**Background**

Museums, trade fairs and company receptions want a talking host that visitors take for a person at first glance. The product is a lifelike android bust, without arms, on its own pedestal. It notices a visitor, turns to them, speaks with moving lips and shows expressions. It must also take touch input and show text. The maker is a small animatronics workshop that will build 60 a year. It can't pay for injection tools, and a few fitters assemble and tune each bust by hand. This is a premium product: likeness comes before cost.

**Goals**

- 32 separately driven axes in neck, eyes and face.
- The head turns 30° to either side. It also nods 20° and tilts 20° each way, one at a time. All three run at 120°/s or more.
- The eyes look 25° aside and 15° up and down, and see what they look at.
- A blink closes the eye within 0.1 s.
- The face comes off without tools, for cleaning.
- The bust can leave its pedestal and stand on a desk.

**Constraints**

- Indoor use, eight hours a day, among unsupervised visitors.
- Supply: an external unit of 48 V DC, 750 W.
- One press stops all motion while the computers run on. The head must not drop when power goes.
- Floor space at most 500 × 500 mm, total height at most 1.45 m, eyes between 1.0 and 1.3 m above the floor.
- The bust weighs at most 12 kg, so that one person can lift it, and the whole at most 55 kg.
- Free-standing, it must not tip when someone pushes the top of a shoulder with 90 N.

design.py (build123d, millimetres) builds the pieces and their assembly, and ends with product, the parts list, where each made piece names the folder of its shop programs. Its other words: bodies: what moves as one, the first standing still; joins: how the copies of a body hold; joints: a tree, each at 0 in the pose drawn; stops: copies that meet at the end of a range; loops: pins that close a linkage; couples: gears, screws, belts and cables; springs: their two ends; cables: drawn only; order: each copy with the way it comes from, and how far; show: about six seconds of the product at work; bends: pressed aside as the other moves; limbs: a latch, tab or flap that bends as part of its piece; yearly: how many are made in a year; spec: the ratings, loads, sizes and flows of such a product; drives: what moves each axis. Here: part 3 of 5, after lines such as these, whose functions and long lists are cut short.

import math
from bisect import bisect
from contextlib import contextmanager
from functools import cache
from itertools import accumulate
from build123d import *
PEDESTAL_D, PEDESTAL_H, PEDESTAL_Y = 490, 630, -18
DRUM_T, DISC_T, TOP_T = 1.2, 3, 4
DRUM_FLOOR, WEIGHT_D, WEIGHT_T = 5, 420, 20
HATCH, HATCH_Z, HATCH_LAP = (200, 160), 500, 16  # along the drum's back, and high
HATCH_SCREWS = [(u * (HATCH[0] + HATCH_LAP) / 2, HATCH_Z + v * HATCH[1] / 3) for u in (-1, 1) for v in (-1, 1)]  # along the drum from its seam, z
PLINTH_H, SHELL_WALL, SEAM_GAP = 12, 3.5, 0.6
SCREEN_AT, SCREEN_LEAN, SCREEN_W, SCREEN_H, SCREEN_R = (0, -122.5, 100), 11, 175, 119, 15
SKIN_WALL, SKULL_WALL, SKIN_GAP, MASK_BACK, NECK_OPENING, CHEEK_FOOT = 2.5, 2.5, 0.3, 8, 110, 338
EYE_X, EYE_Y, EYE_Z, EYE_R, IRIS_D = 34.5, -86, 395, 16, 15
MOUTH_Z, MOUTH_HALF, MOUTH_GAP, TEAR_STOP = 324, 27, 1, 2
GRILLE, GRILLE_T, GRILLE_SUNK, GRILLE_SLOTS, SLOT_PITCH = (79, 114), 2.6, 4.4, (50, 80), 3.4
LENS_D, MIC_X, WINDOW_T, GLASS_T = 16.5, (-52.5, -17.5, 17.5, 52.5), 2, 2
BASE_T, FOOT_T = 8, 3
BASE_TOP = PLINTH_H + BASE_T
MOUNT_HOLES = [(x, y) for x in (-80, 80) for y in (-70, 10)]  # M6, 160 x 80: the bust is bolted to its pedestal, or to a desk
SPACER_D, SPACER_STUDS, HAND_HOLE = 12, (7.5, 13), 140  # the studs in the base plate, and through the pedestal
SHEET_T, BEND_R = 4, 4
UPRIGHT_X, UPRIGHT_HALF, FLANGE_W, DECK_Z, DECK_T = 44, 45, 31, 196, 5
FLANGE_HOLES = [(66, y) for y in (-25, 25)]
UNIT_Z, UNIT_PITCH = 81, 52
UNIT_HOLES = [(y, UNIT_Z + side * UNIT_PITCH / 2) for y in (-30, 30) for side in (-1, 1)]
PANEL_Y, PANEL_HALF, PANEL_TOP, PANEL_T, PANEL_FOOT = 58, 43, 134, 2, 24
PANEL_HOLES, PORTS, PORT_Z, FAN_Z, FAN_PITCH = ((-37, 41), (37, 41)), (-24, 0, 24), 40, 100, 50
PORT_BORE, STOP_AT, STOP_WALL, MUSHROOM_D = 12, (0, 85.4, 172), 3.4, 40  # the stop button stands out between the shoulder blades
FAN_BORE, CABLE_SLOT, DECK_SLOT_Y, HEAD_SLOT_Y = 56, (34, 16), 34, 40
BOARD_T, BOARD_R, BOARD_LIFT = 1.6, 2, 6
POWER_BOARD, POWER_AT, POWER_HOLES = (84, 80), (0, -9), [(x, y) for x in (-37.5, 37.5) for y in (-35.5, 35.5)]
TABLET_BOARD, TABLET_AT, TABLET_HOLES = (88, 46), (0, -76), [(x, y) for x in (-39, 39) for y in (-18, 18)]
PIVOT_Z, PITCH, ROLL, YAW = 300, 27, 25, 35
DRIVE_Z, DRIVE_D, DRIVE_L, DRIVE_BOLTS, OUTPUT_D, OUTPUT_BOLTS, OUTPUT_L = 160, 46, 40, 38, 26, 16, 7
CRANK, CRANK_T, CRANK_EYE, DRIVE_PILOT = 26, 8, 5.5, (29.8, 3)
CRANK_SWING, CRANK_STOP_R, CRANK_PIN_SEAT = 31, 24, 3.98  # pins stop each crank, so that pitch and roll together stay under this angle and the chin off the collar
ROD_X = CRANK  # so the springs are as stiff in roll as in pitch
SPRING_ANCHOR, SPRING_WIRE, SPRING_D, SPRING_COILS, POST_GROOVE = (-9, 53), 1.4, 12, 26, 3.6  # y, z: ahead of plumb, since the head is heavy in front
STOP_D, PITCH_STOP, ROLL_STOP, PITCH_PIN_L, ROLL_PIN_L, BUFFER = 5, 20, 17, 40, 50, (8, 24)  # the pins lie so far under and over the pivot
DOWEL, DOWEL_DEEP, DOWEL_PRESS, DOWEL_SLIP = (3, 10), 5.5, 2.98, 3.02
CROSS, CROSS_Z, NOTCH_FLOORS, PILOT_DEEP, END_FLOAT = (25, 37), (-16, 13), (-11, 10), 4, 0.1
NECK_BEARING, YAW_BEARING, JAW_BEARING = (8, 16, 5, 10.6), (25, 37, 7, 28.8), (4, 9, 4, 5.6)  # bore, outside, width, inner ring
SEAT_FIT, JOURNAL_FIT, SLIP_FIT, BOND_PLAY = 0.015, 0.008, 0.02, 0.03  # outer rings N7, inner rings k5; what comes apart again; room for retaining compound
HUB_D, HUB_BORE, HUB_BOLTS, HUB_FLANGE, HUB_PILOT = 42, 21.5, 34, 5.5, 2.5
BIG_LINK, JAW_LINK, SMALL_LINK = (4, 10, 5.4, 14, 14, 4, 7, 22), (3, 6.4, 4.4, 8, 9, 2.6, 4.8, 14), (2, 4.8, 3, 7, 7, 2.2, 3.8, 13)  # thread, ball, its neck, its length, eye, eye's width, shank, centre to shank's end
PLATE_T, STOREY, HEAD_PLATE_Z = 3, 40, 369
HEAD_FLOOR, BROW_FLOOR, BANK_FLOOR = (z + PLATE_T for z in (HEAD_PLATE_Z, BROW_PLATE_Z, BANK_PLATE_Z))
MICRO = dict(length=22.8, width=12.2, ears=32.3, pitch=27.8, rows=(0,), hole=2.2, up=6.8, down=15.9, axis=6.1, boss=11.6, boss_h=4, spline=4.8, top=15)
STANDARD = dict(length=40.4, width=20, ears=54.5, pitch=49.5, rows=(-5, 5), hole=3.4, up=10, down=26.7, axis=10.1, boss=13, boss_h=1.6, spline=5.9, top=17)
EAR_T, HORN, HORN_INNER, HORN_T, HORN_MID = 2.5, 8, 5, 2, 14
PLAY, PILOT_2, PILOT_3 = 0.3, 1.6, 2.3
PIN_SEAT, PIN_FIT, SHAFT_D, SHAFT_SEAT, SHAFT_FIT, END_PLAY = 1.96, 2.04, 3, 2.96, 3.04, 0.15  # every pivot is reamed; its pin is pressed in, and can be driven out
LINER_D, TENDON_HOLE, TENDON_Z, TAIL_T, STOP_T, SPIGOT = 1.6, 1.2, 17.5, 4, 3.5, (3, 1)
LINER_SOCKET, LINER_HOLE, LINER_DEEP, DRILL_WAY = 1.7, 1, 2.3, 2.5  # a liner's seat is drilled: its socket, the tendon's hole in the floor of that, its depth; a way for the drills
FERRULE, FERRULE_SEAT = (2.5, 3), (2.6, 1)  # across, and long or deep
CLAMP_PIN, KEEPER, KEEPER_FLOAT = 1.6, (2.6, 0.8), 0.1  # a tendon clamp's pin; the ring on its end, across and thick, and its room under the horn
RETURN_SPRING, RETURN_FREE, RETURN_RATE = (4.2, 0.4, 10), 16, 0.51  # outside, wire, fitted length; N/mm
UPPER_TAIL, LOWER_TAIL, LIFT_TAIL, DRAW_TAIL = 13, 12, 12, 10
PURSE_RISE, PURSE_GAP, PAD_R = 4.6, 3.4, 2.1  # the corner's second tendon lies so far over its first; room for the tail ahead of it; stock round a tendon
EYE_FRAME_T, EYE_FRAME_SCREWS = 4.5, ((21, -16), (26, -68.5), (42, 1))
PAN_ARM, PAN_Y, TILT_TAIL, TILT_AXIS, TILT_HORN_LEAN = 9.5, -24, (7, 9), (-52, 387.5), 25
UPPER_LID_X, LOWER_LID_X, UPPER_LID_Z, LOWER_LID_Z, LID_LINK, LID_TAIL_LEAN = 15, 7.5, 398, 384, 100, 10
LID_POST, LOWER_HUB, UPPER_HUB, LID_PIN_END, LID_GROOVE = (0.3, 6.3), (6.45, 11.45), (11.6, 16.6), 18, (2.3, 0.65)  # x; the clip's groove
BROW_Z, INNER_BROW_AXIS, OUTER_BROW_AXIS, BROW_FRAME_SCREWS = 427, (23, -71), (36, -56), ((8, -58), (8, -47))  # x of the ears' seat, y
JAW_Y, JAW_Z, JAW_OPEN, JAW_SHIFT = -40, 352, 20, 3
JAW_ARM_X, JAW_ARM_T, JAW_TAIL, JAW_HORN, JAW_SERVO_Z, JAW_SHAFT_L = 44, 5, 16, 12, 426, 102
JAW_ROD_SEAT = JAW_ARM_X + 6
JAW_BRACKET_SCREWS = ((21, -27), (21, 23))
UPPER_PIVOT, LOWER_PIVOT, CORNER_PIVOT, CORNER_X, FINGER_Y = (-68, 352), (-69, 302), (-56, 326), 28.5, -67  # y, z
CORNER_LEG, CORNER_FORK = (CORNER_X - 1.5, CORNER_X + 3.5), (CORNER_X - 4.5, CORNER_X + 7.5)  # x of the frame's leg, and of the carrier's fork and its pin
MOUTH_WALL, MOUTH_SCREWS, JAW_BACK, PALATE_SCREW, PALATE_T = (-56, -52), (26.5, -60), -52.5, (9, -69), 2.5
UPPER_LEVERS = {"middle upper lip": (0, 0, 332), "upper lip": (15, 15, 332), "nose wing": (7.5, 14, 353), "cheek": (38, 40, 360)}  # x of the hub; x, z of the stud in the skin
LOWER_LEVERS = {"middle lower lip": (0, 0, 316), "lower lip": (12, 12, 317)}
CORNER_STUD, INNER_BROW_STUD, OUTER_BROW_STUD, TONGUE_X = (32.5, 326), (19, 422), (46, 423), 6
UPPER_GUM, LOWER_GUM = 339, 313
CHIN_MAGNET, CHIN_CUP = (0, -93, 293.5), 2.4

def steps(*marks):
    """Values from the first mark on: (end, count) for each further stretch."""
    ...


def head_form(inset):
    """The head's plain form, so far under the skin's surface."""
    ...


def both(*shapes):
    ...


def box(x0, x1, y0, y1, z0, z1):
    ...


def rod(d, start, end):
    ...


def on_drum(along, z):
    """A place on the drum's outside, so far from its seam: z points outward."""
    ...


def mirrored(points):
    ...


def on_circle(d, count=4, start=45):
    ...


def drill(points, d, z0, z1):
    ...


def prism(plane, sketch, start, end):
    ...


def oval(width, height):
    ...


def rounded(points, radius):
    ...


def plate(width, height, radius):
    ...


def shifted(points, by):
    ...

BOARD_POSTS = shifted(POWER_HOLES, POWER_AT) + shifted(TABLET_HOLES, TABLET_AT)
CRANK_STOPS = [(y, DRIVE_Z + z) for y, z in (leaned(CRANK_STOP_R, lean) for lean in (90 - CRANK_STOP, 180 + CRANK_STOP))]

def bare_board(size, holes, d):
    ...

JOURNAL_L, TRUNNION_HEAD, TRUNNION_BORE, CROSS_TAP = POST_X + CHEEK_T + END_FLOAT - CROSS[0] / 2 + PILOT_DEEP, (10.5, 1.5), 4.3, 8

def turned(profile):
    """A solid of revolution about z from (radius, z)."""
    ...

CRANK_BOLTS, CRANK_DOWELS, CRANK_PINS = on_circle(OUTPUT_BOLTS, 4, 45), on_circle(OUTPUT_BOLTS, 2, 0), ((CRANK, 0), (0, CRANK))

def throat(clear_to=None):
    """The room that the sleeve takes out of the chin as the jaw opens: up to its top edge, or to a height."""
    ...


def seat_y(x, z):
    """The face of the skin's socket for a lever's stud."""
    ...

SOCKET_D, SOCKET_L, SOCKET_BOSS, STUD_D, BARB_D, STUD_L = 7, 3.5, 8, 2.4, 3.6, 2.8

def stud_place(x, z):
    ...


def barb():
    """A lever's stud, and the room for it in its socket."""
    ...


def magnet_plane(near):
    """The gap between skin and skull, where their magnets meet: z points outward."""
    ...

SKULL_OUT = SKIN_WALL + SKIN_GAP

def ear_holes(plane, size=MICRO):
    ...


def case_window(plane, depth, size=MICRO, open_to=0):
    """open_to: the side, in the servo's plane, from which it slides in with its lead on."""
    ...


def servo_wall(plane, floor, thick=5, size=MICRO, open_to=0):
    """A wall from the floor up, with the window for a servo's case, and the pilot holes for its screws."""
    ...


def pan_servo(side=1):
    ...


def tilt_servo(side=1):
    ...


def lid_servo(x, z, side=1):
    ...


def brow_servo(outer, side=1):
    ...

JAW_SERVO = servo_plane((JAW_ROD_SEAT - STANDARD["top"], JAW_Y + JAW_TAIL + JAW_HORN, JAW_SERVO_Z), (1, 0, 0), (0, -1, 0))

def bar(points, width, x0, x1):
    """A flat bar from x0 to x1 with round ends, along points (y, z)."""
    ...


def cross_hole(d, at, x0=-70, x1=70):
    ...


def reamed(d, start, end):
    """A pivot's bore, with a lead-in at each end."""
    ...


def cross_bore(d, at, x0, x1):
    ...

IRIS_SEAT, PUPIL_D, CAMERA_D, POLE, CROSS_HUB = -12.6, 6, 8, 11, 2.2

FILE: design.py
@cache
def make_left_eye_frame():
    """Carries one eye, its lids and their four servos, which all drop in from above."""
    top, centre, fork = HEAD_FLOOR + EYE_FRAME_T, (EYE_Y, EYE_Z), CROSS_HUB + END_PLAY
    walls = [servo_wall(plane, top - 1) for plane in (tilt_servo(), lid_servo(LOWER_LID_X, LOWER_LID_Z), lid_servo(UPPER_LID_X, UPPER_LID_Z))]
    stem = rounded([(EYE_Y, EYE_Z + 3.2), (EYE_Y + 20, EYE_Z - 2), (EYE_Y + 20, top - 3), (EYE_Y + 14, top - 3), (EYE_Y + 14, EYE_Z - 7), (EYE_Y, EYE_Z - 3.2)], 1)
    with BuildPart() as frame:
        add(prism(Plane.XY, rounded([(0.3, -85), (7.5, -85), (13, -73), (41, -73), (47.5, -62), (47.5, 6), (40, 38), (19, 38), (19, 29), (0.3, 29)], 2), HEAD_FLOOR, top))
        add([prism(Plane.YZ, stem, EYE_X - 4.5, EYE_X + 4.5), cross_hole(6.6, centre, EYE_X - 4.5, EYE_X + 4.5), *bar([(EYE_Y + 7, top), centre], 8, *LID_POST), *(wall for wall, _ in walls)])
        add([box(EYE_X - fork, EYE_X + fork, EYE_Y - 5, EYE_Y + 10, 380, 402), cross_bore(PIN_SEAT, centre, EYE_X - 4.5, EYE_X + 4.5), cross_bore(SHAFT_SEAT, centre, *LID_POST),
             case_window(lid_servo(LOWER_LID_X, LOWER_LID_Z), MICRO["down"]).moved(Pos(0, 0, 5)), *(cut for _, cuts in walls for cut in cuts),
             case_window(pan_servo(), 6), *(rod(PILOT_2, p, p - Vector(0, 0, EYE_FRAME_T)) for p in ear_holes(pan_servo()))], mode=Mode.SUBTRACT)
        drill(EYE_FRAME_SCREWS, 3.4, HEAD_FLOOR, top)
        drill(on_circle(HUB_BOLTS), 9, HEAD_FLOOR, HEAD_FLOOR + 3)
        drill([MOUTH_SCREWS], 4, HEAD_FLOOR, HEAD_FLOOR + 1.5)
    return frame.part


def make_right_eye_frame():
    return mirror(make_left_eye_frame(), Plane.YZ)


# ================================================================ brows, cheeks, nose and mouth
def stud(x, z, pad_d=SOCKET_D):
    """The pad that lies against a socket of the skin, and the stud that snaps into it."""
    y = seat_y(abs(x), z)
    return [rod(pad_d, (x, y + 0.1, z), (x, y + 3.1, z)), barb().moved(stud_place(x, z))]


@cache
def make_left_brow_frame():
    """Two forks on one web: the inner servo slides in from the front, the outer one from behind."""
    walls = [servo_wall(brow_servo(outer), BROW_FLOOR + 0.5, 4, open_to=1) for outer in (False, True)]
    (inner_x, inner_y), (outer_x, outer_y), top = INNER_BROW_AXIS, OUTER_BROW_AXIS, walls[0][0].bounding_box().max.Z
    with BuildPart() as frame:
        add(prism(Plane.XY, rounded([(3, -63), (16, -63), (21, -79), (28, -79), (37, -64), (37, -43), (3, -43)], 1.5), BROW_FLOOR, BROW_FLOOR + 5))
        add([*(wall for wall, _ in walls), box(inner_x, outer_x, inner_y + 6, outer_y - 6, BROW_FLOOR + 0.5, top)])
        ears = [prism(brow_servo(outer), Pos(-5.3, 10) * Face.make_rect(MICRO["ears"] + 0.6, MICRO["width"] + 20.6), 0, 6) for outer in (False, True)]
        add([*ears, *(cut for _, cuts in walls for cut in cuts)], mode=Mode.SUBTRACT)
        drill(BROW_FRAME_SCREWS, 3.4, BROW_FLOOR, BROW_FLOOR + 5)
    return frame.part


def make_right_brow_frame():
    return mirror(make_left_brow_frame(), Plane.YZ)


BROW_HUB = (MICRO["top"], MICRO["top"] + 3.5)  # along the servo's axis


def brow_lever(outer):
    """Straddles the horn that comes with its servo, centred on the horn screw's head and held by one screw."""
    plane, (x, z) = brow_servo(outer), OUTER_BROW_STUD if outer else INNER_BROW_STUD
    at = lambda out, ahead=0: plane.from_local_coords((0, 0, out)) - Vector(0, ahead, 0)
    (low, high), y, tip = BROW_HUB, plane.origin.Y, PAN_ARM + 3.5
    ends = ((at((low + high) / 2, tip - 0.5), high - low, 8), (Vector(x, seat_y(x, z) + 2.5, z), 4.5, 4.5))
    with BuildPart() as lever:
        add([rod(8, at(low), at(high)), box(at(low).X, at(high).X, y, y - tip, BROW_Z - 4, BROW_Z + 4), *stud(x, z)])
        add([box(at(low - 2).X, at(low).X, y - 4.5, y - PAN_ARM - 1, BROW_Z + side * 2.6, BROW_Z + side * 4) for side in (1, -1)])
        add(Solid.make_loft([Plane(p, (1, 0, 0), (0, 1, 0)) * Wire.make_rect(wide, tall) for p, wide, tall in ends], ruled=True))
        add([rod(3.8, at(low), at(high)), rod(2.3, at(low, PAN_ARM), at(high, PAN_ARM))], mode=Mode.SUBTRACT)
    return lever.part


@cache
def make_left_inner_brow_lever():
    return brow_lever(False)


@cache
def make_left_outer_brow_lever():
    return brow_lever(True)


def make_right_inner_brow_lever():
    return mirror(make_left_inner_brow_lever(), Plane.YZ)


def make_right_outer_brow_lever():
    return mirror(make_left_outer_brow_lever(), Plane.YZ)


UPPER_T, LOWER_T, LINER_SEAT = 4, 3, TAIL_T / 2 + RETURN_SPRING[2]


def upper_tendon(x):
    """A tendon's place: the origin lies in its lever's tail, and it pulls along z."""
    return Plane((x, UPPER_PIVOT[0], UPPER_PIVOT[1] + UPPER_TAIL), z_dir=(0, 1, 0))


def lower_tendon(x):
    return Plane((x, LOWER_PIVOT[0] + LOWER_TAIL, LOWER_PIVOT[1]), z_dir=(0, 0, 1))


def on_tendon(tendon, d, start, end):
    return rod(d, tendon.offset(start).origin, tendon.offset(end).origin)


def ferrule_seat(tendon):
    add([on_tendon(tendon, TENDON_HOLE, -TAIL_T, TAIL_T), on_tendon(tendon, FERRULE_SEAT[0], -TAIL_T / 2 - FERRULE[1], FERRULE_SEAT[1] - TAIL_T / 2)], mode=Mode.SUBTRACT)


def tail_seat(tendon, sprung=True):
    """The tendon's ferrule sits in one face of this pad. A return spring stands on the other, round a spigot."""
    add([on_tendon(tendon, RETURN_SPRING[0], -TAIL_T / 2, TAIL_T / 2), *[on_tendon(tendon, SPIGOT[0], 0, TAIL_T / 2 + SPIGOT[1])] * sprung])
    ferrule_seat(tendon)


def liner_stops(*tendons, sprung=True):
    """In a wall: the shoulder on which the liner butts, and before it a spigot for a return spring."""
    if sprung:
        add([on_tendon(tendon, SPIGOT[0], LINER_SEAT - SPIGOT[1], LINER_SEAT + 1) for tendon in tendons])
    add([on_tendon(tendon, d, LINER_SEAT + start, LINER_SEAT + STOP_T + 1) for tendon in tendons for d, start in ((LINER_HOLE, -2), (LINER_SOCKET, STOP_T - LINER_DEEP))], mode=Mode.SUBTRACT)

def skin_lever(sizes, pivot, thick, knee=None):
    """A bell crank with its stud in the skin. A lip lever has a knee that reaches round the gum."""
    hub_x, x, z = sizes
    y, x0, x1, tendon = seat_y(x, z) + 2.4, hub_x - thick / 2, hub_x + thick / 2, (upper_tendon if pivot == UPPER_PIVOT else lower_tendon)(hub_x)
    with BuildPart() as lever:
        add([cross_hole(7.4, pivot, x0, x1), *bar([pivot, tuple(tendon.origin)[1:]], 3.6, x0, x1), *bar([pivot, *([(y + 1, knee)] if knee else []), (y, z)], 3.6, x0, x1), *stud(x, z)])
        if abs(x - hub_x) > 3:
            add(box(hub_x, x, y - 1.6, y + 1.6, z - 1.6, z + 1.6))
        tail_seat(tendon)
        add(cross_bore(SHAFT_FIT, pivot, x0, x1), mode=Mode.SUBTRACT)
    return lever.part


def make_middle_upper_lip_lever():
    return skin_lever(UPPER_LEVERS["middle upper lip"], UPPER_PIVOT, UPPER_T, 342)


def make_upper_lip_lever():
    return skin_lever(UPPER_LEVERS["upper lip"], UPPER_PIVOT, UPPER_T, 342)


@cache
def make_left_nose_lever():
    return skin_lever(UPPER_LEVERS["nose wing"], UPPER_PIVOT, UPPER_T)


@cache
def make_left_cheek_lever():
    return skin_lever(UPPER_LEVERS["cheek"], UPPER_PIVOT, UPPER_T)


def make_middle_lower_lip_lever():
    return skin_lever(LOWER_LEVERS["middle lower lip"], LOWER_PIVOT, LOWER_T, 308)


def make_lower_lip_lever():
    return skin_lever(LOWER_LEVERS["lower lip"], LOWER_PIVOT, LOWER_T, 308)


def make_right_nose_lever():
    return mirror(make_left_nose_lever(), Plane.YZ)


def make_right_cheek_lever():
    return mirror(make_left_cheek_lever(), Plane.YZ)


def make_tongue():
    x0, x1, (y, z) = TONGUE_X - LOWER_T / 2, TONGUE_X + LOWER_T / 2, LOWER_PIVOT
    with BuildPart() as tongue:
        with BuildSketch(Plane.XY.offset(316)):
            with Locations((0, y - 3.5)):
                Ellipse(10.5, 7)
        extrude(amount=4.5)
        fillet(tongue.edges().group_by(Axis.Z)[-1], 2.5)
        add([cross_hole(7.4, LOWER_PIVOT, x0, x1), *bar([(y + LOWER_TAIL, z), LOWER_PIVOT, (y - 3, 316)], 3.6, x0, x1)])
        tail_seat(lower_tendon(TONGUE_X))
        add(cross_bore(SHAFT_FIT, LOWER_PIVOT, x0, x1), mode=Mode.SUBTRACT)
    return tongue.part


LIFT_TENDON = Plane((CORNER_X - 4.2, CORNER_PIVOT[0], CORNER_PIVOT[1] + LIFT_TAIL), z_dir=(0, 1, 0))
DROOP_TENDON = Plane((CORNER_X + 4, CORNER_PIVOT[0] + LIFT_TAIL, CORNER_PIVOT[1]), z_dir=(0, 0, 1))
DRAW_TENDON = Plane((CORNER_X + DRAW_TAIL, FINGER_Y, CORNER_PIVOT[1]), z_dir=(0, 1, 0))
PURSE_TENDON = Plane(DRAW_TENDON.origin + Vector(0, -TAIL_T - PURSE_GAP + 1, PURSE_RISE), z_dir=(0, 1, 0))  # anchored in the carrier: its liner butts on the finger, and pushes it forward


def other_side(tendon):
    return Plane(flip(-1, tendon.origin), z_dir=flip(-1, tendon.z_dir))


@cache
def make_left_corner_carrier():
    """One tendon lifts the corner of the mouth by the upper tail, another lowers it by the rear tail. The rear fork turns on the frame's leg, and the front fork holds the finger."""
    (y, z), stop, droop, anchor = CORNER_PIVOT, FINGER_Y + LINER_SEAT, DROOP_TENDON.origin, PURSE_TENDON.offset(-TAIL_T / 2).origin
    bracket = rounded([(CORNER_X - 1, FINGER_Y - 1.5), (CORNER_X + 3.5, anchor.Y), (anchor.X + PAD_R, anchor.Y), (anchor.X + PAD_R, anchor.Y + 3), (CORNER_X + 5, anchor.Y + 3), (CORNER_X + 2, FINGER_Y + 1)], 0.6)
    with BuildPart() as carrier:
        add([cross_hole(7, CORNER_PIVOT, *CORNER_FORK), box(CORNER_FORK[0], CORNER_FORK[1] - 1, FINGER_Y + 4.5, y, z - 3.5, z + 3.5),
             box(CORNER_X - 3.2, CORNER_X + 3.2, FINGER_Y, FINGER_Y + 6, z - 4.5, z + 4.5), rod(6.4, (CORNER_X, FINGER_Y, z - 4.5), (CORNER_X, FINGER_Y, z + 4.5)),
             *bar([(y, z + 4), (y, z + LIFT_TAIL)], 3.8, CORNER_X - 5.8, CORNER_X - 1.8), box(CORNER_X + 1.8, CORNER_X + DRAW_TAIL + PAD_R, stop, stop + STOP_T, z - 2.4, z + 2.4),
             box(CORNER_X + 2.2, CORNER_FORK[1], y, y + 8, z - TAIL_T / 2, z + TAIL_T / 2), box(CORNER_X + 2.2, droop.X + 1.8, y, droop.Y, z - TAIL_T / 2, z + TAIL_T / 2),
             prism(Plane.XY, bracket, z + 2.4, anchor.Z + PAD_R)])
        add([box(CORNER_LEG[0] - PLAY, CORNER_LEG[1] + PLAY, y - 4.4, y + 5, z - 6, z + 6), box(CORNER_X - 6, CORNER_X + 6, FINGER_Y - 5, FINGER_Y + 4.4, z - 2.05, z + 2.05)], mode=Mode.SUBTRACT)
        tail_seat(LIFT_TENDON, False)
        tail_seat(DROOP_TENDON, False)
        ferrule_seat(PURSE_TENDON)
        liner_stops(DRAW_TENDON, sprung=False)
        add([reamed(PIN_SEAT, (CORNER_X, FINGER_Y, z - 4.5), (CORNER_X, FINGER_Y, anchor.Z + PAD_R)), cross_bore(PIN_FIT, CORNER_PIVOT, *CORNER_FORK)], mode=Mode.SUBTRACT)
    return carrier.part


@cache
def make_left_corner_finger():
    """One tendon draws the corner of the mouth out and back. The liner of the other butts in the post on its tail, and purses it."""
    (x, z), post = CORNER_STUD, DRAW_TENDON.origin + Vector(0, 0, PURSE_RISE)
    with BuildPart() as finger:
        with BuildSketch(Plane.XY.offset(z - 1.75)):
            with Locations((CORNER_X, FINGER_Y)):
                Circle(3.3)
                with Locations((DRAW_TAIL / 2, 0)):
                    SlotCenterToCenter(DRAW_TAIL, 3.6)
            Polygon((CORNER_X + 2, FINGER_Y), (CORNER_X - 2, FINGER_Y), (x - 1.7, seat_y(x, z) + 2), (x + 1.7, seat_y(x, z) + 2), align=None)
        extrude(amount=3.5)
        add([*stud(x, z), box(post.X - 2, post.X + 1.8, post.Y - TAIL_T / 2, post.Y + TAIL_T / 2, z, post.Z + PAD_R)])
        tail_seat(DRAW_TENDON, False)
        add([rod(d, post + Vector(0, start, 0), post + Vector(0, TAIL_T, 0)) for d, start in ((LINER_HOLE, -TAIL_T), (LINER_SOCKET, TAIL_T / 2 - LINER_DEEP))], mode=Mode.SUBTRACT)
        add(reamed(PIN_FIT, (CORNER_X, FINGER_Y, z - 1.75), (CORNER_X, FINGER_Y, z + 1.75)), mode=Mode.SUBTRACT)
    return finger.part


def make_right_corner_carrier():
    return mirror(make_left_corner_carrier(), Plane.YZ)


def make_right_corner_finger():
    return mirror(make_left_corner_finger(), Plane.YZ)


SLIDER_HALF, SLIDER_LAND, JAW_SHAFT_SEAT, JAW_SHAFT_FIT = 8, 6, 3.95, 4.04
SHIFT_TENDON = Plane((SLIDER_HALF - TAIL_T / 2, JAW_Y - 7.5, JAW_Z), z_dir=(1, 0, 0))
UPPER_COMB, UPPER_GUIDE, LOWER_COMB, JAW_LUG = 43, 8, 17.5, (35, JAW_ARM_X - JAW_SHIFT - 1)  # x
UPPER_HUBS = sorted({side * lever[0] for lever in UPPER_LEVERS.values() for side in (1, -1)})
LOWER_HUBS = sorted({TONGUE_X, *(side * lever[0] for lever in LOWER_LEVERS.values() for side in (1, -1))})


def make_mouth_frame():
    """Hangs under the head plate: a comb for the upper levers, a wall for their liners, a beam for the teeth, lugs for the jaw's shaft and legs for the mouth's corners.

    The levers' shaft slides through the comb's first teeth, which carry that end, and is tight only in the last. The liners' seats for the jaw's shift are drilled through holes in the lugs.
    """
    (y, z), (front, back), top = UPPER_PIVOT, MOUTH_WALL, HEAD_PLATE_Z
    comb = rounded([(y - 4.5, z - 8), (front + 1, z - 8), (front + 1, top), (y - 1, top), (y - 4.5, z + 6)], 0.9)
    paired, last = (LIFT_TENDON, DROOP_TENDON, SHIFT_TENDON), UPPER_HUBS[0] - UPPER_T / 2
    lift, droop, shift = (tendon.offset(LINER_SEAT).origin for tendon in paired)
    with BuildPart() as frame:
        add([prism(Plane.YZ, comb, -20.5, 20.5), *both(prism(Plane.YZ, comb, 32.5, UPPER_COMB))])
        add([box(x - UPPER_T / 2 - PLAY, x + UPPER_T / 2 + PLAY, -90, front, 330, top + 1) for x in UPPER_HUBS], mode=Mode.SUBTRACT)
        add([box(-UPPER_COMB, UPPER_COMB, front, back, z - 8, top), box(-20.5, 20.5, y - 9, front + 1, UPPER_GUM, z - 7), *both(
            box(shift.X, shift.X + STOP_T, back - 1, shift.Y + 3, JAW_Z - 4, JAW_Z + 3), box(lift.X + 2, droop.X + 2.5, droop.Y - 2.5, droop.Y + 2.5, droop.Z, droop.Z + STOP_T),
            box(20, 33, y + 2, front + 1, top - 5, top), box(17.5, 20.5, y - 2, front + 1, UPPER_GUM, z - 4), *bar([(back - 2, JAW_Z), (JAW_Y, JAW_Z)], 9, *JAW_LUG),
            *bar([(CORNER_PIVOT[0] + 1.5, z - 6), CORNER_PIVOT], 6, *CORNER_LEG),
            box(lift.X - 2.7, lift.X + 2.7, back - 2, lift.Y + STOP_T, lift.Z + 3.4, z - 3), box(lift.X - 2.7, lift.X + 2.7, lift.Y, lift.Y + STOP_T, lift.Z - 2.5, lift.Z + 4))])
        liner_stops(*map(upper_tendon, UPPER_HUBS))
        liner_stops(*paired, *map(other_side, paired), sprung=False)
        add([cross_bore(SHAFT_FIT, UPPER_PIVOT, UPPER_GUIDE, UPPER_COMB), cross_hole(SHAFT_D + PLAY, UPPER_PIVOT, last + 1, UPPER_GUIDE), cross_bore(SHAFT_SEAT, UPPER_PIVOT, -UPPER_COMB, last - PLAY),
             *both(cross_bore(JAW_SHAFT_FIT, (JAW_Y, JAW_Z), *JAW_LUG), cross_bore(PIN_SEAT, CORNER_PIVOT, *CORNER_LEG), cross_hole(DRILL_WAY, (shift.Y, shift.Z), *JAW_LUG)),
             box(-SLIDER_HALF - JAW_SHIFT, SLIDER_HALF + JAW_SHIFT, front + 1.5, back + 1, JAW_Z - 2.75, JAW_Z + 2.75)], mode=Mode.SUBTRACT)
        drill(mirrored([PALATE_SCREW]), PILOT_3, UPPER_GUM, z - 7)
        drill(mirrored([MOUTH_SCREWS]), 3.4, top - 6, top)
    return frame.part


def make_jaw_slider():
    """A tendon pulls it each way. A short land grips the jaw's shaft. Its nose runs in a slot of the mouth frame, whose ends stop it."""
    axis, (x, y, z) = (JAW_Y, JAW_Z), SHIFT_TENDON.offset(-TAIL_T / 2).origin
    with BuildPart() as slider:
        add([cross_hole(9.5, axis, -SLIDER_HALF, SLIDER_HALF), box(-SLIDER_HALF, SLIDER_HALF, MOUTH_WALL[0] + 1.8, JAW_Y, JAW_Z - 2.5, JAW_Z + 2.5)])
        ferrule_seat(SHIFT_TENDON)
        ferrule_seat(other_side(SHIFT_TENDON))
        add([cross_bore(JAW_SHAFT_SEAT, axis, -SLIDER_HALF, SLIDER_LAND - SLIDER_HALF), cross_hole(JAW_SHAFT_SEAT + 0.6, axis, SLIDER_LAND - SLIDER_HALF, SLIDER_HALF), box(-x, x, y - 1.6, y + 1.6, z - 3, z + 3)], mode=Mode.SUBTRACT)
    return slider.part


CLIP_X, CLIP_GROOVE, JAW_SHAFT_D = JAW_ARM_X + JAW_ARM_T, (3.2, 0.65), JAW_BEARING[0] - 0.01  # g6: it slips through its bearings


def make_jaw_shaft():
    r, end, (groove, wide) = JAW_SHAFT_D / 2, JAW_SHAFT_L / 2, CLIP_GROOVE
    half = [(r, CLIP_X), (groove / 2, CLIP_X), (groove / 2, CLIP_X + wide), (r, CLIP_X + wide), (r, end - 0.3), (r - 0.3, end), (0, end)]
    with BuildPart() as shaft:
        add(turned([*((r, -z) for r, z in half[::-1]), *half]))
    return shaft.part


def make_jaw():
    """The chin's shell on two arms, with a comb for the lower lip's levers and the tongue, a shelf for their liners and ledges for the teeth."""
    (y, z), x0, x1, pivot, last = LOWER_PIVOT, JAW_ARM_X, JAW_ARM_X + JAW_ARM_T, (JAW_Y, JAW_Z), LOWER_HUBS[0] - LOWER_T / 2
    keep = prism(Plane.YZ, Face(Wire.make_polygon([(-110, 270), (JAW_BACK, 270), (JAW_BACK, 318), (-72, 312), (-110, 312)])), -70, 70).cut(box(-18, 18, -111, -76, 300, 320))
    (_, shelf_y, shelf_z), wall = lower_tendon(0).offset(LINER_SEAT).origin, (LOWER_COMB, LOWER_COMB + 4)
    inside = [box(-18, 18, y - 4.5, y + 4.5, 280, z + 4), *both(box(*wall, y - 5, shelf_y + 2.6, 280, 310))]
    chin = Plane(magnet_plane(CHIN_MAGNET).origin, (1, 0, 0), magnet_plane(CHIN_MAGNET).z_dir)
    elbow = Solid.make_loft([Pos(x, y, z) * Wire.make_rect(JAW_ARM_T, 9) for x, y, z in ((35.5, -58, 305), (x0 + JAW_ARM_T / 2, -49.5, 323))], ruled=True)
    with BuildPart() as jaw:
        add(head_form(SKULL_OUT) & keep)
        add(head_form(SKULL_OUT + SKULL_WALL).cut(*inside, box(-7.5, 7.5, -100, CHIN_MAGNET[1] + 8.5, 280, CHIN_MAGNET[2] + 3.5)), mode=Mode.SUBTRACT)
        add([box(x - LOWER_T / 2 - PLAY, x + LOWER_T / 2 + PLAY, y - 6, y + 6, z - 5.5, z + 6) for x in LOWER_HUBS], mode=Mode.SUBTRACT)
        add([*both(elbow, box(x0, x1, -54, -45, 323, 325), *bar([(-49.5, 327), pivot], 9, x0, x1), cross_hole(14, pivot, x0, x1)), *bar([pivot, (JAW_Y + JAW_TAIL, JAW_Z)], 9, x0, x1), cross_hole(9, (JAW_Y + JAW_TAIL, JAW_Z), x0, JAW_ROD_SEAT)])
        add([*both(box(*wall, y - 5, shelf_y + 2.6, 309, LOWER_GUM), box(14.5, wall[1], y - 10, y, LOWER_GUM - 3.5, LOWER_GUM), box(*wall, shelf_y - 4.5, shelf_y + 2.6, 312, shelf_z + STOP_T)),
             box(-wall[1], wall[1], shelf_y - 2.6, shelf_y + 2.6, shelf_z, shelf_z + STOP_T)])
        liner_stops(*map(lower_tendon, LOWER_HUBS))
        add([throat(), prism(chin, oval(5.1, 5.1), -CHIN_CUP - 1, -CHIN_CUP), prism(chin, plate(5.8 + 2 * JAW_SHIFT, 5.8, 2.8), -CHIN_CUP, 1)], mode=Mode.SUBTRACT)
        add([cross_bore(SHAFT_FIT, LOWER_PIVOT, last + 1, LOWER_COMB), cross_bore(SHAFT_SEAT, LOWER_PIVOT, -LOWER_COMB, last - PLAY), cross_hole(JAW_BEARING[1] - 1.4, pivot), cross_hole(4, (JAW_Y + JAW_TAIL, JAW_Z)),
             *both(cross_hole(SHAFT_D + 0.8, LOWER_PIVOT, LOWER_COMB, 60), cross_hole(JAW_BEARING[1] + BOND_PLAY, pivot, x1 - JAW_BEARING[2], x1))], mode=Mode.SUBTRACT)
    return jaw.part


def make_jaw_bracket():
    wall, cuts = servo_wall(JAW_SERVO, BROW_FLOOR, 7.5, STANDARD)
    with BuildPart() as bracket:
        add([wall, *(box(x - 5, JAW_SERVO.origin.X - 1, y - 4.2, y + 4.2, BROW_FLOOR, BROW_FLOOR + 5) for x, y in JAW_BRACKET_SCREWS)])
        add(cuts, mode=Mode.SUBTRACT)
        drill(JAW_BRACKET_SCREWS, 3.4, BROW_FLOOR, BROW_FLOOR + 5)
    return bracket.part


def dental_arch(gum, bite, front, widths, palate=False):
    """A gum from z = gum, with teeth as far as z = bite. The upper one is screwed on by its palate."""
    a, b, back, up = 19.5, 21, front + 23, math.copysign(1, bite - gum)
    line = Edge.make_ellipse(a, b, start_angle=180, end_angle=360).moved(Pos(0, back))
    with BuildPart() as arch:
        with BuildSketch(Plane.XY.offset(gum)):
            with Locations((0, back)):
                Ellipse(a + 2.2, b + 2.2)
                Ellipse(a - 3, b - 3, mode=Mode.SUBTRACT)
                Rectangle(60, 40, align=(Align.CENTER, Align.MIN), mode=Mode.SUBTRACT)
        extrude(amount=4.5 * up)
        if palate:
            add(prism(Plane.XY, Pos(0, back) * oval(2 * b, 2 * b), gum - PALATE_T, gum) & box(-a, a, front, back, gum - PALATE_T, gum))
            drill(mirrored([PALATE_SCREW]), 3.2, gum - PALATE_T, gum)
        for width, run in zip(widths, accumulate(widths)):
            t = 0.5 + (run - width / 2) / line.length
            tooth = prism(Plane((line @ t) + Vector(0, 0, gum), line % t, (0, 0, up)), plate(width - 0.5, 3.4, 1.2), 3, abs(bite - gum))
            add(both(tooth.fillet(0.9, tooth.edges().group_by(Axis.Z)[-1 if up > 0 else 0])))
    return arch.part


def make_upper_teeth():
    return dental_arch(UPPER_GUM, MOUTH_Z + 0.5, -86, (7.5, 6.5, 6, 5.5, 5.5), True)


def make_lower_teeth():
    return dental_arch(LOWER_GUM, MOUTH_Z - 0.8, -85, (5.5, 5.5, 6, 6.5, 7))


# ================================================================ bought parts, modelled simply
def body_of(*shapes, less=()):
    with BuildPart() as part:
        add(list(shapes))
        if less:
            add(list(less), mode=Mode.SUBTRACT)
    return part.part


def hexagon(across, z0, z1):
    return prism(Plane.XY, Face(Wire.make_polygon([(x, y, 0) for x, y in on_circle(across / math.cos(math.pi / 6), 6, 0)])), z0, z1)


def tube(outside, bore, z0, z1):
    return turned([(bore / 2, z0), (outside / 2, z0), (outside / 2, z1), (bore / 2, z1)])


def make_screw(name):
    """A screw by its standard's name."""
    kind, size = name.split()
    d, length = map(float, size.lstrip("M").split("x"))
    r = d / 2
    shank = [(0, -length), (0.2 * r, -length), (r, 0.8 * d - length)] if kind == "TAPPING" else [(0, -length), (0.76 * r, -length), (r, 0.12 * d - length)]
    wide = {2.5: 4.5, 3: 5.5, 4: 7, 6: 10}.get(d, 0) / 2
    crown = {"ISO4762": [(r, 0), (wide, 0), (wide, 0.9 * d), (wide - 0.1 * d, d)], "ISO7380": [(r, 0), (1.9 * r, 0), (1.9 * r, 0.08 * d), (1.5 * r, 0.35 * d), (0.8 * r, 0.55 * d)],
             "ISO7045": [(r, 0), (d, 0), (d, 0.36 * d), (0.6 * d, 0.8 * d)], "ISO10642": [(r, -0.62 * d), (2.24 * r, 0)], "TAPPING": [(r, 0), (1.9 * r, 0), (1.9 * r, 0.48 * d), (1.25 * r, 0.83 * d)]}[kind]
    top = crown[-1][1]
    recess = [box(-w, w, -h, h, top - 0.4 * d, top) for w, h in ((0.5 * d, 0.11 * d), (0.11 * d, 0.5 * d))] if kind in ("TAPPING", "ISO7045") else [hexagon((0.8 if kind == "ISO4762" else 0.64) * d, top - 0.42 * d, top)]
    return body_of(turned([*shank, *crown, (0, top)]), less=recess)


def make_pin(d, length):
    return body_of(turned([(0, 0), (0.4 * d, 0), (d / 2, 0.1 * d), (d / 2, length - 0.1 * d), (0.4 * d, length), (0, length)]))


def make_threaded_rod(d, length):
    return body_of(rod(d, (0, 0, 0), (0, 0, -length)))


def make_inner_ring(bearing):
    return body_of(tube(bearing[3], bearing[0], 0, bearing[2]))


def make_outer_ring(bearing):
    """With its shields, which lie 0.3 below the faces."""
    bore, outside, width, inner = bearing
    r, land = inner / 2 + 0.05, (outside - (inner - bore)) / 2
    return body_of(turned([(r, 0.3), (land, 0.3), (land, 0), (outside / 2, 0), (outside / 2, width), (land, width), (land, width - 0.3), (r, width - 0.3)]))


def make_e_clip(groove, outside):
    return body_of(tube(outside, groove, 0, 0.6), less=[box(0, 4, -0.42 * groove, 0.42 * groove, 0, 1)])


def make_insert(d):
    return body_of(tube(d + 1, d, -6, 0))


def make_magnet(high=1):
    return body_of(rod(5, (0, 0, 0), (0, 0, high)))


def make_foot():
    return body_of(turned([(0, -FOOT_T), (5.05, -FOOT_T), (6, 0), (0, 0)]))


def make_standoff(d, across, length, stud_length):
    return body_of(hexagon(across, 0, length), rod(d, (0, 0, 0), (0, 0, -stud_length)), less=[rod(d, (0, 0, length), (0, 0, length - min(2 * d, length - 1)))])


def make_spacer():
    high = PLINTH_H + TOP_T
    return body_of(hexagon(10, 0, high), rod(6, (0, 0, -SPACER_STUDS[1]), (0, 0, high + SPACER_STUDS[0])))


def make_flange_nut():
    return body_of(hexagon(10, 0, 6), turned([(0, 0), (7.1, 0), (7.1, 1.1), (5, 2), (0, 2)]), less=[rod(6, (0, 0, 0), (0, 0, 6))])


def make_grommet(sheet):
    """For a cable slot in a sheet so thick, from z = 0 up."""
    oblong = lambda more, z0, z1: prism(Plane.XY, SlotOverall(CABLE_SLOT[0] + more, CABLE_SLOT[1] + more, mode=Mode.PRIVATE).face(), z0, z1)
    return body_of(oblong(0, 0, sheet), oblong(2, -1, 0), oblong(2, sheet, sheet + 1), less=[oblong(-2.4, -1, sheet + 1)])


def make_stop_buffer():
    """Drawn 0.1 tight on its pin."""
    return body_of(tube(BUFFER[0], STOP_D - 0.1, -BUFFER[1] / 2, BUFFER[1] / 2))


def make_spring_post(reach_, stud_length):
    """Its groove lies so far from its seat."""
    r = POST_GROOVE / 2
    return body_of(hexagon(7, 0, reach_ - 4), turned([(0, -stud_length), (2, -stud_length), (2, 0), (2.6, 0), (2.6, reach_ - 1.8), (r, reach_ - 1), (r, reach_ + 1), (2.6, reach_ + 1.8), (0, reach_ + 1.8)]))


SPRING_SPAN = math.dist(SPRING_ANCHOR, (0, DRIVE_Z - CRANK))


def make_balance_spring():
    """As it is fitted: its hooks lie round posts along y, at z = 0 and z = SPRING_SPAN."""
    r = (SPRING_D - SPRING_WIRE) / 2
    centre = r - SPRING_WIRE / 2 - POST_GROOVE / 2 - 0.02
    foot = centre + 6
    coils = Edge.make_helix((SPRING_SPAN - 2 * foot) / SPRING_COILS, SPRING_SPAN - 2 * foot, r, (0, 0, foot))
    hook = Edge.make_three_point_arc((-r, 0, centre), (0, 0, centre - r), (r, 0, centre))
    bend = Edge.make_spline([hook @ 1, (coils @ (0.12 / SPRING_COILS))], [hook % 1, coils % (0.12 / SPRING_COILS)])
    half = [hook, bend, *(coils.trim((k + 0.12 * (k == 0)) / SPRING_COILS, (k + 1) / SPRING_COILS) for k in range(SPRING_COILS // 2))]
    path = Wire([*half, *(edge.rotate(Axis((0, 0, SPRING_SPAN / 2), (1, 0, 0)), 180) for edge in half[::-1])])
    with BuildPart() as spring:
        with BuildSketch(Plane(hook @ 0, z_dir=hook % 0)):
            Circle(SPRING_WIRE / 2)
        sweep(path=path)
    return spring.part


def make_link_eye(link):
    d, ball_d, _, _, eye, width, shank, reach_ = link
    return body_of(rod(eye, (0, 0, -width / 2), (0, 0, width / 2)), Solid.make_cone(width / 2 - 0.1, shank / 2, eye * 0.3, Plane((eye * 0.42, 0, 0), z_dir=(1, 0, 0))), rod(shank, (eye * 0.72, 0, 0), (reach_, 0, 0)),
                   less=[Solid.make_sphere(ball_d / 2 + 0.03), rod(d, (reach_, 0, 0), (eye * 0.66, 0, 0))])


def make_link_ball(link):
    d, ball_d, neck, length = link[:4]
    return body_of(Solid.make_sphere(ball_d / 2), rod(neck, (0, 0, -length / 2), (0, 0, length / 2)), less=[rod(d + 0.1, (0, 0, -length), (0, 0, length))])


def make_servo_case(size):
    middle, top = size["axis"] - size["length"] / 2, size["up"] + size["boss_h"]
    with BuildPart() as case:
        with BuildSketch(Plane.XY.offset(-size["down"])):
            with Locations((middle, 0)):
                RectangleRounded(size["length"], size["width"], 0.6)
        extrude(amount=size["down"] + size["up"])
        with BuildSketch():
            with Locations((middle, 0)):
                Rectangle(size["ears"], size["width"] - 1.4)
        extrude(amount=EAR_T)
        add([rod(size["boss"], (0, 0, 0), (0, 0, top)), rod(size["width"] * 0.46, (-size["boss"] * 0.57, 0, 0), (-size["boss"] * 0.57, 0, top))])
        drill([(p.X, p.Y) for p in ear_holes(Plane.XY, size)], size["hole"], 0, EAR_T)
        drill([(0, 0)], size["spline"] + 0.1, top - 3, top)
    return case.part


def make_servo_horn(size, thick, hole, *radii):
    """The servo's output with the horn and horn screw that it is sold with. A negative radius is a hole in a second arm."""
    low, top, hub, ends = size["up"] + size["boss_h"], size["top"], size["spline"] + 2.4, (min(0, *radii), max(radii))
    with BuildPart() as horn:
        with BuildSketch(Plane.XY.offset(top - thick)):
            with Locations((sum(ends) / 2, 0)):
                SlotCenterToCenter(ends[1] - ends[0], min(2 * hole + 1, 5.5))
        extrude(amount=thick)
        add([rod(size["spline"], (0, 0, low - 2.9), (0, 0, top)), rod(hub, (0, 0, low + 0.5), (0, 0, top)), rod(3.6, (0, 0, top), (0, 0, top + 1))])
        drill([(r, 0) for r in radii], hole, low, top)
    return horn.part


def make_return_spring():
    outside, wire, length = RETURN_SPRING
    return body_of(tube(outside, outside - 2 * wire, 0, length))


def make_tendon_ferrule():
    return body_of(tube(FERRULE[0], 0.6, 0, FERRULE[1]))


CLAMP_PIN_L = HORN_T + KEEPER_FLOAT + KEEPER[1]


def make_tendon_clamp():
    """Its greased pin turns freely in the horn, so that it stays in line with the tendon. Its set screw grips the tendon wherever the lever is to rest."""
    return body_of(turned([(0, -CLAMP_PIN_L), (CLAMP_PIN / 2, -CLAMP_PIN_L), (CLAMP_PIN / 2, 0), (2.25, 0), (2.25, 5), (1.25, 5), (1.25, 6), (0, 6)]), less=[cross_hole(0.8, (0, TENDON_Z - MICRO["top"])), hexagon(1.3, 4.5, 6)])


def make_clamp_keeper():
    """Comes with the clamp, and is pressed onto its pin while the horn is off its servo."""
    return body_of(tube(KEEPER[0], CLAMP_PIN, 0, KEEPER[1]))


def make_actuator_case(d, length, output_d, bolts, pilot=None):
    """Motor, planetary gear, encoder and driver in one case; the output is at z = 0. One with a pilot is screwed on by that face."""
    z0, z1 = (0, -7) if pilot else (-length, 7 - length)
    nose = [(pilot[0] / 2, 0), (pilot[0] / 2, pilot[1]), (output_d / 2 + 0.05, pilot[1])] if pilot else [(output_d / 2 + 0.05, 0)]
    return body_of(turned([(0, -length), (d / 2 - 1, -length), (d / 2, 1 - length), (d / 2, 0), *nose, (output_d / 2 + 0.05, -8), (0, -8)]),
                   less=[rod(3, (x, y, z0), (x, y, z1)) for x, y in on_circle(bolts)])


def make_actuator_output(d, proud, holes, dowels=()):
    return body_of(rod(d, (0, 0, -7.9), (0, 0, proud)), less=[rod(size, (x, y, proud), (x, y, proud - 7)) for size, points in ((3, holes), (DOWEL_SLIP, dowels)) for x, y in points])


def make_eye_camera():
    return body_of(turned([(0, 5.4), (CAMERA_D / 2, 5.4), (CAMERA_D / 2, -IRIS_SEAT), (PUPIL_D / 2, -IRIS_SEAT), (PUPIL_D / 2, EYE_R - 0.3), (0, EYE_R - 0.1)]))


def make_chest_camera():
    return body_of(box(-15, 15, -12, 12, -6.6, -5), rod(12, (0, 0, -5), (0, 0, 9)), *(rod(4, (x, 0, -5), (x, 0, 0)) for x in (-11, 11)), less=[rod(2.2, (x, 0, -7), (x, 0, 0)) for x in (-11, 11)])


def make_microphone_array():
    return body_of(prism(Plane.XY, plate(122, 24, 2), -BOARD_T, 0), *(box(x - 2, x + 2, -1.5, 1.5, -2.8, -1) for x in MIC_X),
                   less=[rod(d, (x, 0, -3), (x, 0, 0)) for x, d in ((0, 12.6), *((x, 2.2) for x in (-42, -11, 11, 42)))])


def make_touchscreen():
    return body_of(prism(Plane.XY, plate(SCREEN_W, SCREEN_H, SCREEN_R), -GLASS_T, 0), box(-82.5, 82.5, -50, 50, -9, -GLASS_T), box(-35, 35, -30, 10, -14, -9))


def make_loudspeaker():
    return body_of(prism(Plane.XY, plate(52, 52, 6), 0, 1.2), turned([(0, -32), (20, -32), (20, -18), (15, -18), (23.5, 0), (0, 0)]),
                   less=[turned([(0, -5), (6, -7), (20, 1.3), (0, 1.3)]), *(rod(3.4, (x, y, 0), (x, y, 2)) for x in (-21, 21) for y in (-21, 21))])


def make_grille_cloth():
    return body_of(prism(Plane.XY, oval(GRILLE[0] - 4, GRILLE[1] - 8), -0.4, 0))


def make_button():
    return body_of(turned([(0, -14), (4, -14), (4, 0), (5, 0), (5, 1.8), (4.2, 2.8), (0, 3.2)]))


def make_port():
    """An M12 socket in a 16 mm hole: its flange lies on the panel's inner face, z = 0."""
    return body_of(turned([(0, -12), (8, -12), (8, -2.5), (9.5, -2.5), (9.5, 0), (8, 0), (8, 11.5), (0, 11.5)]), less=[rod(PORT_BORE, (0, 0, 3), (0, 0, 12))])


def make_bridging_plug():
    return body_of(turned([(0, -7), (PORT_BORE / 2, -7), (PORT_BORE / 2, 0), (7.5, 0), (7.5, 11), (6.5, 12), (0, 12)]))


def make_stop_button():
    """Its bezel lies on the panel's outer face, z = 0."""
    r = MUSHROOM_D / 2
    return body_of(turned([(0, -28), (7.5, -28), (7.5, -10), (8, -10), (8, 0), (12, 0), (12, 4), (8, 4), (8, 10), (r, 10), (r, 16), (r - 3, 19), (r - 10, 20.5), (0, 21)]))


def make_panel_nut(d):
    return body_of(hexagon(d + 2, 0, 2), less=[rod(d, (0, 0, 0), (0, 0, 2))])


def make_fan():
    blades = [Rot(0, 0, 360 * k / 7) * Pos(21, 0, 8) * Rot(35, 0, 0) * Pos(-7, -6, -0.5) * Solid.make_box(13.5, 12, 1) for k in range(7)]
    frame = prism(Plane.XY, plate(60, 60, 4), 0, 15).cut(rod(57, (0, 0, 0), (0, 0, 15)), *(rod(4.3, (x, y, 0), (x, y, 15)) for x, y in on_circle(FAN_PITCH * 2 ** 0.5)))
    return body_of(frame, rod(29, (0, 0, 0), (0, 0, 14)), *(Rot(0, 0, 120 * k) * box(13, 29, -1.5, 1.5, 0, 2.4) for k in range(3)), *blades)


def make_nut():
    return body_of(hexagon(7, 0, 3.2), less=[rod(4, (0, 0, 0), (0, 0, 3.2))])


def finned_case(length, width, height, holes):
    """An aluminium case with fins on top and M4 threads underneath."""
    slots = [box(x - 1.5, x + 1.5, -width, width, height - 6, height) for x in steps(6 - length / 2, (length / 2 - 6, round(length / 7)))]
    return body_of(prism(Plane.XY, plate(length, width, 3), 0, height), less=[*slots, *(rod(4, (x, y, 0), (x, y, 8)) for x, y in holes)])


COMPUTER_HOLES, CONVERTER_HOLES = [(y, z - UNIT_Z) for y, z in UNIT_HOLES], ((-30, 0), (30, 0))


def make_computer():
    return finned_case(92, 100, 46, COMPUTER_HOLES)


def make_converter(width, height):
    return finned_case(76, width, height, CONVERTER_HOLES)


def make_display_computer():
    return body_of(bare_board(TABLET_BOARD, TABLET_HOLES, 3.2), box(-14, 14, -14, 14, BOARD_T, 12), box(-32, -18, 9, 23, BOARD_T, 8), box(18, 32, 9, 23, BOARD_T, 8))


# ================================================================ assembly: each copy's place, body and step
X, Y, Z = Vector(1, 0, 0), Vector(0, 1, 0), Vector(0, 0, 1)
BUST = Pos(0, 0, PEDESTAL_H)
SIDES = ((1, "left"), (-1, "right"))
PLACES, BODIES, SCREWS = {}, {"base": []}, {}
JOINS, JOINTS, LOOPS, COUPLES, DRIVES, STOPS, SPRINGS, BENDS, BENCHES = [], [], [], [], [], [], [], [], [[]]
SERVOS, PULLS, STUDDED = {}, {}, {}
LIMBS = [{"name": "chin", "of": "Face skin-1", "box": [[-70, -125, 275], [70, MASK_BACK, MOUTH_Z]], "at": [0, JAW_Y, JAW_Z + PEDESTAL_H], "axis": [1, 0, 0], "range": [0, JAW_OPEN], "with": ["Chin magnet-1"]}]


def world(p):
    return [round(v, 3) for v in Vector(p) + Z * PEDESTAL_H]


def direction(way, length=1):
    return [round(v, 4) for v in Vector(way).normalized() * length]


def facing(at, z, x=None):
    return Plane(Vector(at), x, z).location if x is not None else Plane(Vector(at), z_dir=z).location


def copy(piece, place=Location(), on="base"):
    PLACES.setdefault(piece, []).append(place)
    BODIES.setdefault(on, []).append(name := f"{piece}-{len(PLACES[piece])}")
    return name


def step(names, way=Z, travel=40, **how):
    BENCHES[-1].append({"put": names, **(how or {"from": direction(way), "travel": travel})})


def put(piece, place=Location(), on="base", way=Z, travel=40, **joins):
    """One copy in one step. joins: the copy, or copies, to which it is joined in that way."""
    step([name := copy(piece, place, on)], way, travel)
    JOINS.extend([name, other, kind] for kind, others in joins.items() for other in ([others] if isinstance(others, str) else others))
    return name


def come_by(*moves):
    """What was put last takes several straight moves, from its place outward."""
    BENCHES[-1][-1] = {"put": BENCHES[-1][-1]["put"], "path": list(moves)}


@contextmanager
def module(name, way, travel):
    """What is put meanwhile is built aside, and then comes in as one."""
    BENCHES.append([])
    yield
    steps_aside = BENCHES.pop()
    BENCHES[-1].append({"group": name, "steps": steps_aside})
    step(["@" + name], way, travel)

def screw(standard, points, way=Z, on="base", lock=None, **how):
    """Screws whose heads lie at the points and look the given way. lock: the copy in which thread lock holds them."""
    kind, size = standard.split()
    piece = f"{dict(ISO4762='Cap', ISO7380='Button', ISO7045='Pan', ISO10642='Countersunk', TAPPING='Tapping')[kind]} screw {size}"
    SCREWS[piece] = standard
    step(names := [copy(piece, facing(p, way), on) for p in points], way, float(size.split("x")[1]) + 3, **how)
    JOINS.extend([name, lock, "glue"] for name in names if lock)
    return names


def level(points, z):
    return [(x, y, z) for x, y in points]


def hinge(name, on, at, axis, span=None, kind="hinge"):
    JOINTS.append({"name": name, "type": kind, "on": on, "moves": name, "at": world(at), "axis": direction(axis), **({"range": span} if span else {})})


def bearing(size, place, way, shaft_body, housing_body, housing, join="press"):
    inner, outer = copy(f"Bearing {size} inner ring", place, shaft_body), copy(f"Bearing {size} outer ring", place, housing_body)
    step([inner, outer], way, 15)
    JOINS.append([outer, housing, join])
    return inner


def drive(joint, pair, rated, peak, speed, **more):
    DRIVES.append({"joint": joint, "by": list(pair), "rated": rated, "peak": peak, "speed": speed, **more})


def servo(axis, plane, output, horn, body, way, fixing, size=MICRO):
    """A servo for that axis: its case is screwed to the head, and its output turns with the body."""
    pair = copy("Micro servo case" if size is MICRO else "Jaw servo case", plane.location, "head"), copy(output, facing(plane.origin, plane.z_dir, horn), body)
    step(list(pair), way, 35)
    screw(fixing, [p + plane.z_dir * EAR_T for p in ear_holes(plane, size)], plane.z_dir, "head")
    SERVOS[axis] = plane, size
    return pair


def push_rod(name, size, ends, bores, bodies, way, length):
    """A threaded rod with a ball link at each end. Its balls are screwed to two bodies."""
    along = (Vector(ends[1]) - Vector(ends[0])).normalized()
    with module(name, way, 30):
        threaded = put(f"Threaded rod {size}x{length}", facing((Vector(ends[0]) + Vector(ends[1])) / 2 + along * length / 2, along), name)
        for end, body, out in zip(ends, bodies, (-along, along)):
            step([eye := copy(f"Ball link {size} eye", facing(end, bores, -out), name), copy(f"Ball link {size} ball", facing(end, bores, -out), body)], out, 20)
            JOINS.append([eye, threaded, "glue"])  # thread lock, once the length is set
    JOINTS.append({"name": name, "type": "ball", "on": bodies[0], "moves": name, "at": world(ends[0]), "axis": direction(bores), "range": {"tilt": [-22, 22], "lean": [-22, 22], "turn": [-70, 70]}})
    LOOPS.append({"type": "ball", "between": [name, bodies[1]], "at": world(ends[1]), "axis": direction(bores)})


def push_wire(name, piece, ends, bodies, side):
    """A Z-bent wire from a horn to a tail; it runs on the horn's outer side."""
    along = (ends[1] - ends[0]).normalized()
    step([copy(piece, facing(ends[0], along.cross(X * side), along), name)], in_place="threaded")
    hinge(name, bodies[0], ends[0], X)
    LOOPS.append({"between": [name, bodies[1]], "at": world(ends[1]), "axis": [1, 0, 0]})


def flip(side, p):
    return Vector(side * p[0], p[1], p[2]) if not isinstance(p, Vector) else Vector(side * p.X, p.Y, p.Z)


def build_pedestal():
    foot = Pos(0, PEDESTAL_Y, -PEDESTAL_H)
    drum = put("Pedestal drum", foot)
    put("Pedestal disc", foot * Pos(0, 0, DRUM_FLOOR), way=-Z, weld=drum)  # TIG fillet
    put("Pedestal weight", foot * Pos(0, 0, DRUM_FLOOR + DISC_T), travel=PEDESTAL_H)
    screw("ISO7380 M6x16", level(MOUNT_HOLES, DRUM_FLOOR - PEDESTAL_H), -Z)
    disc = put("Pedestal disc", Pos(0, PEDESTAL_Y, -TOP_T - DISC_T), weld=drum)
    put("Pedestal top", Pos(0, PEDESTAL_Y, -TOP_T), glue=disc)  # foam tape


def close_pedestal():
    """The bust stands on its four studs, and their nuts go on through the hatch."""
    foot = Vector(0, PEDESTAL_Y, -PEDESTAL_H)
    step([copy("Flange nut M6", facing(p, -Z)) for p in level(MOUNT_HOLES, -TOP_T - DISC_T)], path=[[0, 0, HATCH_Z - PEDESTAL_H], [0, PEDESTAL_D, 0]])
    put("Hatch cover", Pos(foot), way=Y, travel=20)
    for seat in (on_drum(*at).offset(DRUM_T) for at in HATCH_SCREWS):
        screw("TAPPING 2.9x6.5", [seat.origin + foot], seat.z_dir)


UNITS = {1: {"Main computer": UNIT_Z}, -1: {"Face converter": UNIT_Z - UNIT_PITCH / 2, "Computer converter": UNIT_Z + UNIT_PITCH / 2}}


def build_frame():
    put("Base plate", Pos(0, 0, PLINTH_H))
    step([copy("Board standoff M3", Pos(x, y, BASE_TOP)) for x, y in BOARD_POSTS], Z, 12)
    for piece, at, holes in (("Power board", POWER_AT, POWER_HOLES), ("Display computer", TABLET_AT, TABLET_HOLES)):
        put(piece, Pos(*at, BASE_TOP + BOARD_LIFT))
        screw("ISO7380 M3x6", level(shifted(holes, at), BASE_TOP + BOARD_LIFT + BOARD_T))
    with module("port panel", Y, 60):
        put("Port panel")
        for piece, x in zip(("Supply socket", "Remote stop socket", "Serial socket"), PORTS):
            put(piece, facing((x, PANEL_Y - PANEL_T, PORT_Z), Y), way=-Y, travel=16)
            put("Panel nut M16", facing((x, PANEL_Y, PORT_Z), Y, X), way=Y, travel=15)
        put("Bridging plug", facing((PORTS[1], PANEL_Y - PANEL_T + 11.5, PORT_Z), Y), way=Y, travel=15)  # in place of a second stop button, on the desk
        put("Fan", facing((0, PANEL_Y - PANEL_T, FAN_Z), -Y, X), way=-Y)
        corners = [(x, FAN_Z + z) for x, z in on_circle(FAN_PITCH * 2 ** 0.5)]
        screw("ISO7380 M4x25", [(x, PANEL_Y, z) for x, z in corners], Y)
        step([copy("Nut M4", facing((x, PANEL_Y - PANEL_T - 15, z), -Y)) for x, z in corners], -Y, 12)
    screw("ISO7380 M4x8", level(PANEL_HOLES, BASE_TOP + PANEL_T))
    motors = []
    for side, hand in SIDES:
        out, face, crank = X * side, UPRIGHT_X + SHEET_T, f"{hand} neck crank"
        with module(f"{hand} upright", out, 70):
            upright = put("Upright", Rot(0, 0, 90 - 90 * side))
            pins = [put("Crank stop pin", facing((side * face, y, z), -out), way=-out, travel=12, press=upright) for y, z in CRANK_STOPS]
            for piece, z in UNITS[side].items():
                put(piece, facing((side * face, 0, z), out, Y), way=out, travel=20)
            screw("ISO7380 M4x10", [(side * UPRIGHT_X, y, z) for y, z in UNIT_HOLES], -out)
            place = Plane((side * (face - OUTPUT_L), 0, DRIVE_Z), Y if side > 0 else -Z, -out)
            motors.append((copy("Neck actuator case", facing((side * face, 0, DRIVE_Z), -out, -Y)), copy("Neck actuator output", place.offset(-OUTPUT_L).location, crank)))
            step(list(motors[-1]), out, 20)
            screw("ISO7380 M3x10", [(side * UPRIGHT_X, y, DRIVE_Z + z) for y, z in on_circle(DRIVE_BOLTS)], -out, lock=motors[-1][0])
            with module(crank, -out, 15):
                arms = put("Crank", place.location, crank)
                for x, y in CRANK_DOWELS:
                    put("Dowel 3x10", place.location * Pos(x, y, DOWEL_DEEP - DOWEL[1]), crank, out, 10, press=arms)
            screw("ISO4762 M3x14", [place.from_local_coords((x, y, CRANK_T)) for x, y in CRANK_BOLTS], -out, crank, motors[-1][1])
            hinge(crank, "base", place.origin, X, [-CRANK_SWING, CRANK_SWING])
            STOPS.extend({"joint": crank, "at": end, "between": [arms, pin]} for end, pin in zip((CRANK_SWING, -CRANK_SWING), pins))
            ends = [(side * ROD_X, CRANK, z) for z in (DRIVE_Z, PIVOT_Z)]
            push_rod(f"{hand} neck rod", "M4", ends, X, (crank, "neck roll"), -out, 120)
            screw("ISO7380 M4x20", [Vector(ends[0]) - out * BIG_LINK[3] / 2], -out, crank, arms)
            # The two springs pull the cranks back to the middle with 2.8 N m a radian; the head topples with 2.4, so it stays up without power.
            low, high = Vector(side * ROD_X, *SPRING_ANCHOR), Vector(side * ROD_X, 0, DRIVE_Z - CRANK)
            put("Long spring post", facing(low + out * (UPRIGHT_X - ROD_X), -out), way=-out, travel=10, glue=upright)  # thread lock
            put("Short spring post", facing(high + out * BIG_LINK[3] / 2, -out), crank, -out, 10, glue=arms)
            SPRINGS.append({"copy": put("Balance spring", facing(low, high - low, X.cross(high - low)), way=-out, travel=15), "from": ["base", world(low)], "to": [crank, world(high)]})
        screw("ISO7380 M4x12", [(side * x, y, PLINTH_H) for x, y in FLANGE_HOLES], -Z)
    return motors


def trunnions(axis, outer_face):
    for way in (axis, -axis):
        seat = way * (outer_face + END_FLOAT) + Z * PIVOT_Z
        put("Trunnion", facing(seat, way), "neck pitch", way, 22)
        screw("ISO7380 M4x20", [seat + way * TRUNNION_HEAD[1]], way, "neck pitch", "Neck cross-1")
